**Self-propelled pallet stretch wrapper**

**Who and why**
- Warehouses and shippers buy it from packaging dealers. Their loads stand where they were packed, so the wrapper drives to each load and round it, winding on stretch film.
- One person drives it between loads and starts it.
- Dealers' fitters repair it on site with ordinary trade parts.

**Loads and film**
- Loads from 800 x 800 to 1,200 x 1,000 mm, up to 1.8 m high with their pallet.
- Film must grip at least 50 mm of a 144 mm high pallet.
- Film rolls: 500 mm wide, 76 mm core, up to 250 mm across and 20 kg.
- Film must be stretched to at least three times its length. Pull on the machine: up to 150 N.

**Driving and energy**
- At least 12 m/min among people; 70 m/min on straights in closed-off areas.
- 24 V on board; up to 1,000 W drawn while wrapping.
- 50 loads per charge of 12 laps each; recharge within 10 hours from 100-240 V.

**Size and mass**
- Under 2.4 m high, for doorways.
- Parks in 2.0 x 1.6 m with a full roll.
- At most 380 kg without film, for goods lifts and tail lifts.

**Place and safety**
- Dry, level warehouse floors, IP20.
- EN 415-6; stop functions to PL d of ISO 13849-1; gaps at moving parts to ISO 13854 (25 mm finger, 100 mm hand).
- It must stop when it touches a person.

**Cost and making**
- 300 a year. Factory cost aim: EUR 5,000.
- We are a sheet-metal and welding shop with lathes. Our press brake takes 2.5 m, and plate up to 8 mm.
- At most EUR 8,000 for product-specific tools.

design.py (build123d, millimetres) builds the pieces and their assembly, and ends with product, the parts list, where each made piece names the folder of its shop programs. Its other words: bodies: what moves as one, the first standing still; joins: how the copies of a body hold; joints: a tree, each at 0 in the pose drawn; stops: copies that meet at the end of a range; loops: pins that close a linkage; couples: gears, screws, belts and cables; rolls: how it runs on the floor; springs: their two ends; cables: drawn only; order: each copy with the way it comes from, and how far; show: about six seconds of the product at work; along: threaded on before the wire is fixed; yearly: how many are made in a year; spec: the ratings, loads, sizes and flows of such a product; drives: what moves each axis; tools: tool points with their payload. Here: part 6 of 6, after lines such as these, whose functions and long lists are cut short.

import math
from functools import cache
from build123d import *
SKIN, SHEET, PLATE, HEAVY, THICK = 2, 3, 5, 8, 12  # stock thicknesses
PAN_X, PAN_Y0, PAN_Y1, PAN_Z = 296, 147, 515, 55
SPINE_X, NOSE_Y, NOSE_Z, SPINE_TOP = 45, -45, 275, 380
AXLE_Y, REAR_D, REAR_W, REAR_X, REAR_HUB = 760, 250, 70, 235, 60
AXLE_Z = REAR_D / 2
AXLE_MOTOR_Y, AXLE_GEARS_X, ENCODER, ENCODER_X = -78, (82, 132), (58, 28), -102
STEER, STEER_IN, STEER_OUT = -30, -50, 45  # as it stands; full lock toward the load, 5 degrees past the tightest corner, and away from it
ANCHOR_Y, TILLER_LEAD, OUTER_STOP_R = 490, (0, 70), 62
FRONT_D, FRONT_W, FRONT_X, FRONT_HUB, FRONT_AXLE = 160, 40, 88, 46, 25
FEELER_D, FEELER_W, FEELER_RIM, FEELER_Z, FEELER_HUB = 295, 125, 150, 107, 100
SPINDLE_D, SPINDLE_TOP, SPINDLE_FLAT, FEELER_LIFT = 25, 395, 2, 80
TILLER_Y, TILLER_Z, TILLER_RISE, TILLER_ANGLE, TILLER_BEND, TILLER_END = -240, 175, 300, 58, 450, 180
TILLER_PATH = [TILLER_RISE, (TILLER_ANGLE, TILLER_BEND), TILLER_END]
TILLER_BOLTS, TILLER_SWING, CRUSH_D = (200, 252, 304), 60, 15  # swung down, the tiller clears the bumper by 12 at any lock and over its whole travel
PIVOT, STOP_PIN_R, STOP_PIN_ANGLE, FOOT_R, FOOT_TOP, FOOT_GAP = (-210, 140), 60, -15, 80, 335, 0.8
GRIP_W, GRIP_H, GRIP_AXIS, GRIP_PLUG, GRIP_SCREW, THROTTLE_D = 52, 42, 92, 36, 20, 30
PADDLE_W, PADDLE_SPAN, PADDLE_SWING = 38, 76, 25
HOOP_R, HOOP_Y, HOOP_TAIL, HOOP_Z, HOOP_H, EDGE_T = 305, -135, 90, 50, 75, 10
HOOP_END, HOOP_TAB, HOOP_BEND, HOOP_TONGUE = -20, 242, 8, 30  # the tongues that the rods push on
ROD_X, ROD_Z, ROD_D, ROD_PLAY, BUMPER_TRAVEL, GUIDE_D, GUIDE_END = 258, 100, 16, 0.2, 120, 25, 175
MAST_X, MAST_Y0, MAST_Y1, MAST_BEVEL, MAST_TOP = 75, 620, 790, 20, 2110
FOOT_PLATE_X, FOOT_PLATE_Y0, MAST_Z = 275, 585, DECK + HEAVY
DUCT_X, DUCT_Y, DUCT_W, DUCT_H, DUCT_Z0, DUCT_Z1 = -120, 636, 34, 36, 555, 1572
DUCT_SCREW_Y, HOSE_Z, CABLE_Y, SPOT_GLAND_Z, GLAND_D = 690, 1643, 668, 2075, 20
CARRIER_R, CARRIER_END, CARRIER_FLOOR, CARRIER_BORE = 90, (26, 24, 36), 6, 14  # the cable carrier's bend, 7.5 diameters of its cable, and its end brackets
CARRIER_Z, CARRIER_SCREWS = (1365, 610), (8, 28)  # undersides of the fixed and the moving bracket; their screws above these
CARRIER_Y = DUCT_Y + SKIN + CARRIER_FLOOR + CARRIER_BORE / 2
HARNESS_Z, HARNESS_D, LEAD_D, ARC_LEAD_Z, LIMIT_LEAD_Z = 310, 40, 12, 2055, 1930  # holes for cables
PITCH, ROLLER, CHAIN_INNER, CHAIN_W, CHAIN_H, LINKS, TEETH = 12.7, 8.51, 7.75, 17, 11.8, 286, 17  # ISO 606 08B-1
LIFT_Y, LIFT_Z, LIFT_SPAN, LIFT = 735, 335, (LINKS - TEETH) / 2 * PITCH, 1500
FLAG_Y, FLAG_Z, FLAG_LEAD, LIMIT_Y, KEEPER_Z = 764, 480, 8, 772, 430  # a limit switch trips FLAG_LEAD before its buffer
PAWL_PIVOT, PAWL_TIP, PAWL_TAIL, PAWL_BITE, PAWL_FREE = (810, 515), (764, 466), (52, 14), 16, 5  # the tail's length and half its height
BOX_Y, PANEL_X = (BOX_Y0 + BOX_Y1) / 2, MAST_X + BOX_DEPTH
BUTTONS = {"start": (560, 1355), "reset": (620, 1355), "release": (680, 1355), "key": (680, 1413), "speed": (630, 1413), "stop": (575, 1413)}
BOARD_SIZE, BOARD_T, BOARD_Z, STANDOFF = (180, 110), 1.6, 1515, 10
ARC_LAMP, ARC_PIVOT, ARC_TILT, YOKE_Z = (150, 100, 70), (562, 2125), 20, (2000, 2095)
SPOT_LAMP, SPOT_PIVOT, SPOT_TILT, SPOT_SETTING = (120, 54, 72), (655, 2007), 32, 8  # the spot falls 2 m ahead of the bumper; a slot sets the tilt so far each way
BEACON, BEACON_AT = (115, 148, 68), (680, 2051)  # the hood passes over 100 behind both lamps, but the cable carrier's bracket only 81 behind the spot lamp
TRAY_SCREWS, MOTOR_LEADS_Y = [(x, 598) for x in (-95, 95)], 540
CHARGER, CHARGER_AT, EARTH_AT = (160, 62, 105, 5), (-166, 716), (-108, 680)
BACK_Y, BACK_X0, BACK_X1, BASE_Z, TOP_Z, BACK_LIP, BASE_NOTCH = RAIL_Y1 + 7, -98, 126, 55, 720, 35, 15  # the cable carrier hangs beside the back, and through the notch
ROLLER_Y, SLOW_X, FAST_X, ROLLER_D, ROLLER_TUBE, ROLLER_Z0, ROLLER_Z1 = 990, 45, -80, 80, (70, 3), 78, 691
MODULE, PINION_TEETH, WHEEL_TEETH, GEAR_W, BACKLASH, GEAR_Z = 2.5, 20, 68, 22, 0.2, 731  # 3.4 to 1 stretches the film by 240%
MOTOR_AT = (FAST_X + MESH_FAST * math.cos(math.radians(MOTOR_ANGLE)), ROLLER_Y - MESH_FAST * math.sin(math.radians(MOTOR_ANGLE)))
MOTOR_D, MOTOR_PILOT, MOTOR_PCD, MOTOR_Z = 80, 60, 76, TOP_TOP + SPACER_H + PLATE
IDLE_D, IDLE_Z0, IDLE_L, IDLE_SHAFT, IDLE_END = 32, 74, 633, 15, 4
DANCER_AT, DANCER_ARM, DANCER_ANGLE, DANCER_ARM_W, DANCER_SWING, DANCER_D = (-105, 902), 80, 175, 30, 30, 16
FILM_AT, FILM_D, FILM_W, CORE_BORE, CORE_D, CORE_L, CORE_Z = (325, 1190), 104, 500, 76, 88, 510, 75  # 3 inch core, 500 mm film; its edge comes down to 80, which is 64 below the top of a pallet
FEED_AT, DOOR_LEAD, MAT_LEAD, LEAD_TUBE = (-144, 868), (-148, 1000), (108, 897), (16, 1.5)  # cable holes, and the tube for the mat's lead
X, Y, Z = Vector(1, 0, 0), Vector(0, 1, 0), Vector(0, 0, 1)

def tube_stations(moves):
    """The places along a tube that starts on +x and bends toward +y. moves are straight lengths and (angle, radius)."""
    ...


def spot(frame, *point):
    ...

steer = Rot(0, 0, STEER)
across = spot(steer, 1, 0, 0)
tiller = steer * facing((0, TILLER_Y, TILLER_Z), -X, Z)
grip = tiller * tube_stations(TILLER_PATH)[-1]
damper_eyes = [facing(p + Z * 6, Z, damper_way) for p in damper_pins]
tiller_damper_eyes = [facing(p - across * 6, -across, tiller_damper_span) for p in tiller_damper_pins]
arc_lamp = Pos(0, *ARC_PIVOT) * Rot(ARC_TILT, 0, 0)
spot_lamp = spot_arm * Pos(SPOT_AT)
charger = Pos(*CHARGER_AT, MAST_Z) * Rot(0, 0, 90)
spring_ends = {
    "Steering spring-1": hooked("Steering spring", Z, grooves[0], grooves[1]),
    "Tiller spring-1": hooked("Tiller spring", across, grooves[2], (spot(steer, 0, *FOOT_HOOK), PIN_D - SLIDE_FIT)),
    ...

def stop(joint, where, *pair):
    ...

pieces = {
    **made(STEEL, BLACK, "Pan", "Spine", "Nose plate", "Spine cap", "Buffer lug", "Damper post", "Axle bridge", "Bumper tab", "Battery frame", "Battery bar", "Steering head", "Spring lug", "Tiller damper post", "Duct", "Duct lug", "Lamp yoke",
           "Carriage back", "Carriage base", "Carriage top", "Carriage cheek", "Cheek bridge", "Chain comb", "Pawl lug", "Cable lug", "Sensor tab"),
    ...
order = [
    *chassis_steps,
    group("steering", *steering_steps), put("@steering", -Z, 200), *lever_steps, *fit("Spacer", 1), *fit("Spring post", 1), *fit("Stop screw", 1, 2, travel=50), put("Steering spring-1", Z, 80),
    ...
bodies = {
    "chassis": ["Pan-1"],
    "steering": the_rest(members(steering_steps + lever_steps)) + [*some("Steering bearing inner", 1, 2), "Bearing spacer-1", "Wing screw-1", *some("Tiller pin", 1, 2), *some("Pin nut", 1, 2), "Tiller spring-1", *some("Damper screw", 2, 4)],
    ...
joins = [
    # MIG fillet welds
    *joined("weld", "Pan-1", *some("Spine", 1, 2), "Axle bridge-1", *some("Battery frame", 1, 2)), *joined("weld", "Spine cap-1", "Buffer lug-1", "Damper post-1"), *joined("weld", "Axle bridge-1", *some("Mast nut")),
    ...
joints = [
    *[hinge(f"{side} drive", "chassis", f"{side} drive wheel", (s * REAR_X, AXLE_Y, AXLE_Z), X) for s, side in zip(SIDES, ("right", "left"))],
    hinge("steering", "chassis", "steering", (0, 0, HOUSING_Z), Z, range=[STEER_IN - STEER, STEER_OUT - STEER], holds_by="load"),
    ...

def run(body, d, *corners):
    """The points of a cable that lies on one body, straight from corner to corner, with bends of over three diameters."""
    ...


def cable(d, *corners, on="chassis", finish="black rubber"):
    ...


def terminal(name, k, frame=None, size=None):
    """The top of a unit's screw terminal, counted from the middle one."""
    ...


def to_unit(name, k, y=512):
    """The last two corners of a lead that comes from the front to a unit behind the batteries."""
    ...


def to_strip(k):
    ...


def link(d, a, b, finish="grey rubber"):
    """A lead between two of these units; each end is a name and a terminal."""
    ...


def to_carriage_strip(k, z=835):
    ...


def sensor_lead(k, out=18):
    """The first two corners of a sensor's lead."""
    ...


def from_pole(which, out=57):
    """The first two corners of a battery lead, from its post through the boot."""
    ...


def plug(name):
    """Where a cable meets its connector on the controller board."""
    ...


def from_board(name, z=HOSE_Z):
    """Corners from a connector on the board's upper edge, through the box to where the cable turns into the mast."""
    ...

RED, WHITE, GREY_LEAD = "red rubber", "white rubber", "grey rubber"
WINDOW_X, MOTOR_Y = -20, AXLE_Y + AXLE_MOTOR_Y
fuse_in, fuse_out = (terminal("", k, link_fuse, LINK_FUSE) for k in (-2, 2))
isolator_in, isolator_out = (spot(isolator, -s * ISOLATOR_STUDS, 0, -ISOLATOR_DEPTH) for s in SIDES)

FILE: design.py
encoder_lead, earth_lead = Vector(ENCODER_X - ENCODER[1] / 2, MOTOR_Y, AXLE_Z + ENCODER[0] / 2), terminal("", 1, charger, CHARGER)
strip_z, carrier_y = terminal("Terminal strip", 0).Z, CARRIER_Y + 2 * CARRIER_R
stop_block, *relay_blocks = ((PANEL_X - 45, *BUTTONS[name]) for name in ("stop", "reset", "release", "speed"))

# Rails
#   24 V, 100 A: two 12 V 100 Ah batteries in series, through the 100 A fuse and both contactors to the three drivers; 16 mm2 to the traction driver, 2 x 4 mm2 on to the others.
#     The link between the batteries has a 125 A fuse, and each post a boot. Every return, the charger's too, passes the lockable isolator in the negative lead.
#   24 V, 10 A: from the control fuse through the terminal strip and the key switch to the safety relay, controller board, screen, sensors and lamps.
#     The contactors' coils (0.55 A each) don't pass the board and its 3 A fuse: a 1.5 mm2 lead from the terminal strip feeds the safety relay's output contacts.
#   5 V, 0.5 A: from the converter on the controller board, which takes up to 72 V, for its logic and the throttle with its tilt switch.
#   29 V, 12 A: the charger feeds the batteries through its 20 A fuse; its interlock blocks the drives while it is plugged in. Its earth goes to a screw of its own in the mast's foot.
# Loads
#   Transaxle motor (26 A, 68 A peak): traction driver, 70 A, two 10 mm2 leads. Its brake (0.8 A): the driver's brake output, two-core lead. Its encoder: the safety relay's speed monitor, six-core lead.
#   Lift motor (11 A, 19 A peak), its brake (0.5 A) and pulse sensor: lift driver, 30 A, its brake output and a board input; 2 x 2.5 + 5 x 0.34 mm2.
#   Film motor (13 A, 29 A peak): film driver, 30 A; carriage cable of drag-chain grade, 2 x 2.5 + 10 x 0.34 mm2, through mast, duct and cable carrier.
#   Dancer sensor: carriage terminals, carriage cable, terminal strip, mast harness, board inputs.
#   Corner switch, lower limit switch, throttle with its tilt switch: terminal strip, mast harness, board inputs. Upper limit switch: its own lead to the board.
#   Arc lamp (0.75 A), spot lamp (0.4 A), beacon (0.2 A): a low-side switch each on the board, two-core leads in the mast. Screen: 24 V and RS-485 from the board.
#   Gyro, on the board: 360 degrees of heading are one lap, whatever the load's size. It is zeroed at rest before each cycle.
# Stop circuit, category 3; none of it passes the board
#   Each device has its own two-channel input of the safety relay, which sees a break in a channel and a short between the two:
#     emergency stop, two break contacts, by the fourteen-core panel cable; safety edge, four wires, by its own lead;
#     mat, four wires, and door switch, two outputs, by the carriage cable and the terminal strip.
#   Speed: the relay reads both channels of the transaxle's encoder, and trips above 15 m/min. The speed key switch, two make contacts by the panel cable, raises that to 80, forward only.
#   A trip drops both contactors, which cuts all three drivers and lets both brakes fall. It stays so until the reset button (panel cable) is pressed and let go.
#   The relay resets only if both mirror contacts have closed, and lets the drivers precharge first.
#   A seven-core lead tells the board: relay on, mat pressed, edge pressed, release held, speed key on, and the encoder's pulses, by which it holds the speed. After a reset it waits for the start button.
#   Release button, two make contacts, by the panel cable: while it is held, the relay enables only "raise" if the mat is pressed, and only "reverse" if the edge is pressed and the mat is free.
#     The board sees which it is, and lifts or backs away at a crawl. The relay never passes over the emergency stop or the door.
cables = [
    cable(9, *from_pole((-1, -1)), (fuse_in.X, from_pole((-1, -1))[1].Y, fuse_in.Z), fuse_in, finish=RED),
    cable(9, *from_pole((1, -1)), fuse_out),
    cable(9, *from_pole((1, 1)), terminal("Main fuse", 2), finish=RED),
    cable(9, from_pole((-1, 1))[0], isolator_in),
    cable(9, isolator_out, (-90, isolator_out.Y, isolator_out.Z), (-68, 480, 330), (-62, 495, 460), terminal("Traction driver", -2)),
    cable(9, terminal("Main fuse", -2), (137, 500, 325), (212, 500, 370), terminal("Contactor 2", 2), finish=RED),
    cable(9, terminal("Contactor 2", -2), (145, 530, 356), terminal("Contactor 1", 2), finish=RED),
    cable(9, terminal("Contactor 1", -2), (72, 495, 384), (62, 495, 460), terminal("Traction driver", 2), finish=RED),
    cable(8, terminal("Traction driver", 2), (88, 535, 450), terminal("Lift driver", -2)),
    cable(8, terminal("Traction driver", -2), (-88, 535, 450), terminal("Film driver", 2)),
    *[cable(7, terminal("Traction driver", k), (30 * k, 534, 440), (30 * k, MOTOR_LEADS_Y, 225), (30 * k, MOTOR_Y, 225), (30 * k, MOTOR_Y, AXLE_Z + 47), finish=finish) for k, finish in ((0, RED), (-1, "black rubber"))],
    cable(5, terminal("Traction driver", 1), (14, 534, 440), (14, MOTOR_LEADS_Y, 210), (-75, MOTOR_Y, 210), (-75, MOTOR_Y, AXLE_Z + 42)),
    cable(5, encoder_lead, (encoder_lead.X, MOTOR_Y, 198), (-38, MOTOR_LEADS_Y, 198), (-38, MOTOR_LEADS_Y, 360), *to_unit("Safety relay", 8), finish=GREY_LEAD),
    cable(9, terminal("Lift driver", 0), (140, 528, 450), (38, 528, 450), (38, 535, 315), (38, 597, 315), (118, 597, 315), (125, 645, 345), (133, 645, 420), (133, 665, 450)),
    cable(8, terminal("Charger", 2, charger, CHARGER), (-190, 603, 325), (-24, 597, 296), (24, 520, 296), (125, 515, 296), terminal("Main fuse", -1)),
    cable(4, earth_lead, (earth_lead.X, earth_lead.Y, 395), (-125, 680, 395), (-125, 680, MAST_Z + 14), (EARTH_AT[0] - 6, EARTH_AT[1], MAST_Z + 2), finish="#7fae2a rubber"),
    link(5, ("Traction driver", -2), ("Terminal strip", 6), "black rubber"),
    link(5, ("Main fuse", 0), ("Terminal strip", 12), RED),
    link(7, ("Safety relay", -4), ("Terminal strip", -5)),
    link(4, ("Terminal strip", 12), ("Safety relay", 10), RED),
    *[link(4, ("Safety relay", k), (name, 0)) for name, k in (("Contactor 1", 12), ("Contactor 2", 11))],
    *[link(5, (name, j), ("Terminal strip", k)) for name, j, k in (("Film driver", 1, 1), ("Traction driver", 1, 3), ("Lift driver", -1, 4))],
    {"d": 5, "finish": GREY_LEAD, "through": [
        *run("bumper", 5, (HOOP_R + EDGE_T / 2, HOOP_END - 20, HOOP_Z + HOOP_H), (HOOP_R - 20, HOOP_END - 20, 170)),
        *run("chassis", 5, (ROD_X, PAN_Y0 - 25, 235), (ROD_X, 240, 320), (100, 290, 320), (WINDOW_X, 300, 320), (WINDOW_X, 512, 350), *to_unit("Safety relay", 3))]},
    cable(4, *sensor_lead(0), (WINDOW_X, 512, strip_z), *to_strip(10), finish=GREY_LEAD),
    cable(4, *sensor_lead(1), (-128, 640, FLAG_Z - 40), (-100, 605, 325), (-42, 590, 325), (-42, 512, 325), *to_strip(9), finish=GREY_LEAD),

    {"d": 5, "finish": "black rubber", "through": [
        *run("tiller", 5, spot(grip, GRIP_AXIS - THROTTLE_D / 2, -5, 13), spot(grip, -GRIP_PLUG - 10, -5, 13)),
        *[["tiller", list(spot(tiller * p, 0, 0, 13)), list(-(tiller * p).x_axis.direction)] for p in tube_stations(TILLER_PATH)[-2::-1]],
        *run("tiller", 5, *[spot(steer, *p) for p in ((-13, TILLER_Y, TILLER_Z - 2), (-13, TILLER_Y, 154), (-48, TILLER_Y, 154), (-48, *PIVOT))]),  # it crosses the hinge on its axis
        *run("steering", 5, *[spot(steer, *p) for p in ((-48, -150, 142), (-48, -110, 142), (-22, -70, 142), (-22, 40, 142), (-22, 45, 185))]),
        *run("chassis", 5, (*TILLER_LEAD, NOSE_Z - 15), (*TILLER_LEAD, 345), (WINDOW_X, 400, 345), (WINDOW_X, 512, strip_z), *to_strip(8))]},
    cable(10, *from_board("Harness"), (6, CABLE_Y, HOSE_Z), (6, CABLE_Y, HARNESS_Z - 6), (-8, 513, strip_z), *to_unit("Terminal strip", -1, 513), finish=GREY_LEAD),
    cable(6, *from_board("Relay", HOSE_Z - 9), (16, CABLE_Y, HOSE_Z - 9), (16, CABLE_Y, 360), (11, CABLE_Y, HARNESS_Z), (11, 512, HARNESS_Z), *to_unit("Safety relay", -2), finish=GREY_LEAD),
    cable(8, stop_block, (MAST_X + 40, BUTTONS["stop"][0], BUTTONS["stop"][1] + 20), (MAST_X + 45, CABLE_Y - 10, HOSE_Z), (4, CABLE_Y - 10, HOSE_Z), (4, CABLE_Y - 10, HARNESS_Z + 8), (4, 515, HARNESS_Z + 8), *to_unit("Safety relay", 0), finish=GREY_LEAD),
    *[cable(4, block_at, (MAST_X + 42, *block_at[1:]), (MAST_X + 42, *stop_block[1:]), stop_block, finish=GREY_LEAD) for block_at in relay_blocks],
    {"d": 12, "finish": "black rubber", "through": [
        *run("chassis", 12, terminal("Film driver", -1), (-150, 520, 452), (-16, 520, 452), (-9, 535, HARNESS_Z), (-9, CABLE_Y, HARNESS_Z), (-9, CABLE_Y, HOSE_Z), (DUCT_X, CABLE_Y, HOSE_Z),
             (DUCT_X, CARRIER_Y, DUCT_Z1), (DUCT_X, CARRIER_Y, CARRIER_Z[0])),
        *run("carriage", 12, (DUCT_X, carrier_y, CARRIER_Z[1]), (DUCT_X, carrier_y, 670), (*FEED_AT, 695), (*FEED_AT, 835), (-5, FEED_AT[1], 835), *to_carriage_strip(-2))]},
    cable(8, (MOTOR_AT[0] + MOTOR_D / 2 - 2, MOTOR_AT[1], 900), *to_carriage_strip(-5, 900), on="carriage"),
    cable(4, *sensor_lead(4), (-125, 1005, 820), (20, 1005, 835), *to_carriage_strip(0), on="carriage", finish=GREY_LEAD),
    cable(4, *sensor_lead(5), (-77, 1068, 820), *to_carriage_strip(2), on="carriage", finish=GREY_LEAD),
    cable(4, *sensor_lead(3), (-196, 1000, 660), (*DOOR_LEAD, 680), (*DOOR_LEAD, 830), (30, 1012, 835), *to_carriage_strip(1), on="carriage", finish=GREY_LEAD),
    cable(5, (MAT_LEAD[0], MAT_LEAD[1] - 9, BASE_Z - 20), (*MAT_LEAD, BASE_Z - 10), (*MAT_LEAD, 835), *to_carriage_strip(5), on="carriage", finish=GREY_LEAD),
    cable(4, *from_board("Upper limit"), (30, CABLE_Y, HOSE_Z), (-30, CABLE_Y, LIMIT_LEAD_Z), (-95, CABLE_Y, LIMIT_LEAD_Z), *sensor_lead(2)[::-1], finish=GREY_LEAD),
    cable(6, *from_board("Arc lamp"), (20, CABLE_Y, HOSE_Z), (0, 650, ARC_LEAD_Z), (0, 590, ARC_LEAD_Z), spot(arc_lamp, 0, 0, -ARC_LAMP[1] / 2)),
    cable(7, *from_board("Spot lamp"), (-30, CABLE_Y + 3, HOSE_Z + 12), (-30, CABLE_Y, SPOT_GLAND_Z), (-130, CABLE_Y, SPOT_GLAND_Z), (-130, CABLE_Y, 2140), (-205, 700, 2140),
          *[spot(spot_lamp, -18, SPOT_LAMP[1] / 2 + out, -20) for out in (30, 0)], finish=WHITE),
    cable(5, *from_board("Beacon"), (40, CABLE_Y, HOSE_Z), (40, CABLE_Y, BEACON_AT[1]), (MAST_X + THICK + 4, CABLE_Y, BEACON_AT[1])),
    cable(5, plug("Screen"), (MAST_X + 40, plug("Screen").Y, BOARD_Z + 75), (PANEL_X + SKIN - 34, plug("Screen").Y, BOARD_Z + 90), finish=GREY_LEAD),
    *[cable(4, plug(name), (MAST_X + 36, plug(name).Y, plug(name).Z - 20), (MAST_X + 36, *BUTTONS[name]), (PANEL_X - 45, *BUTTONS[name]), finish=GREY_LEAD) for name in ("start", "key")],
]


def wrapping(distance):
    """How far each wheel and roller has turned after this run along the load."""
    turn = lambda d, share=1: round(math.degrees(2 * distance * share / d))
    unstretched = PINION_TEETH / WHEEL_TEETH
    return {"left drive": turn(REAR_D), "right front wheel": turn(FRONT_D), "left front wheel": turn(FRONT_D), "feeler wheel": -turn(FEELER_D), "film feed": -turn(ROLLER_D),
            "film roll": -turn(FILM_D, unstretched), "idle roller 1": -turn(IDLE_D), "idle roller 2": -turn(IDLE_D, unstretched), "idle roller 3": -turn(IDLE_D)}


product = {
    "name": "Self-propelled pallet stretch wrapper",
    "yearly": 300,
    "pieces": pieces,
    "bodies": bodies,
    "joins": joins,
    "joints": joints,
    "stops": [stop("steering", STEER_IN - STEER, "Steering lever-1", "Lock buffer-1"), stop("steering", STEER_OUT - STEER, "Steering lever-1", "Spacer-1"),
              stop("feeler height", 0, "Feeler spindle-1", "Wing screw-1"), stop("feeler height", FEELER_LIFT, "Feeler spindle-1", "Wing screw-1"),
              stop("tiller", 0, "Tiller cheek-1", "Tiller pin-2"), stop("tiller", TILLER_SWING, "Tiller cheek-1", "Tiller pin-2"),
              stop("bumper", 0, "End washer-9", "Rod bush-1"), stop("bumper", BUMPER_TRAVEL, "Bumper hoop-1", "Bumper guide-1"),
              stop("lift", 0, "Cheek bridge-1", "Buffer-1"), stop("lift", LIFT, "Cheek bridge-2", "Top buffer-1"),
              stop("pawl", PAWL_FREE, "Pawl-1", "Carriage back-1"),
              stop("door", 0, "Film door-1", "Door dowel-1"), stop("door", 90, "Film door-1", "Buffer-2"),
              stop("dancer", 0, "Dancer arm-1", "Dancer stop-1"), stop("dancer", DANCER_SWING, "Dancer arm-1", "Dancer stop-2")],
    "loops": [{"between": ["damper rod", "steering"], "at": list(damper_eyes[1].position), "axis": list(Z)},  # let go, the steering swings in at 1.5 rad/s and brings 5 J to its buffer
              {"between": ["tiller damper rod", "steering"], "at": list(tiller_damper_eyes[1].position), "axis": list(across)}],  # let go, the tiller rises gently to its stop
    "couples": [{"follows": "lift sprocket", "drive": "lift", "ratio": 360 / (TEETH * PITCH), "between": ["Lift sprocket-1", "Chain comb-1"], "belt": "Chain-1"},
                {"follows": "idler sprocket", "drive": "lift sprocket", "between": ["Idler sprocket-1", "Lift sprocket-1"], "belt": "Chain-1"},
                {"follows": "fast roller", "drive": "film feed", "ratio": -1, "between": ["Pinion-1", "Pinion-2"]},
                {"follows": "slow roller", "drive": "film feed", "ratio": -PINION_TEETH / WHEEL_TEETH, "between": ["Gear wheel-1", "Pinion-2"]}],
    "springs": [{"copy": copy, "from": [a, list(spring_ends[copy][0])], "to": [b, list(spring_ends[copy][1])]} for copy, (a, b) in
                zip(spring_ends, (("chassis", "steering"), ("steering", "tiller"), ("carriage", "dancer"), ("carriage", "pawl"), ("chassis", "bumper"), ("chassis", "bumper"), ("carriage", "film roll")))],
    "rolls": {"along": [0, -1, 0], "wheels": [["right drive", "Rear tyre-1"], ["left drive", "Rear tyre-2"]], "driven_by": "left drive"},  # one motor drives both through the differential, and the steered front pair rolls too
    # Traction: 1.9 N m x 25 x 0.8, shared by the differential. Lift: 1.06 N m x 80 x 0.45 on the sprocket. Film: 0.92 N m x 8 x 0.9.
    # The traction brake gives 700 N: 1.9 m/s2 with a full roll, for which the tyres need a friction of 0.35. With the roll at the top the robot would tip at 2.1 m/s2 backward and 2.3 sideways.
    # Among people the safety relay holds it to 15 m/min, from which it stops in 29. At 46 degrees of steering, with the body's swing, it takes 44: the rods go in 108 of their 120, and the hoop springs aside by 53 at most.
    # Beyond 46 degrees the corner switch ends the cycle, as the load is lost or too small for the flank to clear, and the tiller drives only at a crawl.
    # The speed key frees 35 to 70 m/min for an area that is closed off, and the board holds that limit to stay under 1,000 W; the board then slows in the corners, so that speed times the gyro's rate stays under 1.2 m/s2.
    # With the tiller up, the driver's limit is 26 A, or 300 N, less than the 330 N of a snagged film that would lift the nose; the board also stops when the dancer reaches its stop.
    "drives": [*[{"joint": f"{side} drive", "by": ["Transaxle case-1", f"Half shaft-{k}"], "rated": 19, "peak": 50, "speed": 600, "brake": True, "with": f"{other} drive"}
                 for k, side, other in ((1, "right", "left"), (2, "left", "right"))],
               {"joint": "lift", "by": ["Lift gear motor-1", "Lift shaft-1"], "rated": 1100, "peak": 1900, "speed": 81, "brake": True},  # the brake holds 160 N m against the carriage's 31; the pawl is for a broken chain
               {"joint": "film feed", "by": ["Film gear motor-1", "Film motor shaft-1"], "rated": 6.6, "peak": 15, "speed": 1950}],
    "tools": [{"on": "Film spindle-1", "at": [*FILM_AT, CORE_Z + CORE_L / 2], "payload_kg": 20}],
    "cables": cables,
    "order": order,
    "show": [{"move": {"tiller": 40, "paddles": PADDLE_SWING, "steering": -STEER}, "seconds": 0.8}, {"move": {"tiller": 0, "paddles": 0}, "seconds": 0.6}, {"light": True, "seconds": 0.2},
             {"move": {**wrapping(600), "lift": LIFT, "dancer": 20}, "seconds": 2.2, "steady": True}, {"move": {**wrapping(1200), "lift": 0, "dancer": 10}, "seconds": 2.2, "steady": True}],
    "spec": {"grams": 320000, "volts": 24, "watts": 1000, "ip": 20,
             "loads": [{"on": "Film spindle-1", "newtons": 200, "way": [0, 0, -1], "at": [*FILM_AT, CORE_Z]},  # a full roll
                       {"on": "Idle tube-3", "newtons": 150, "way": [-1, 0, 0]}]},  # the film's pull
}
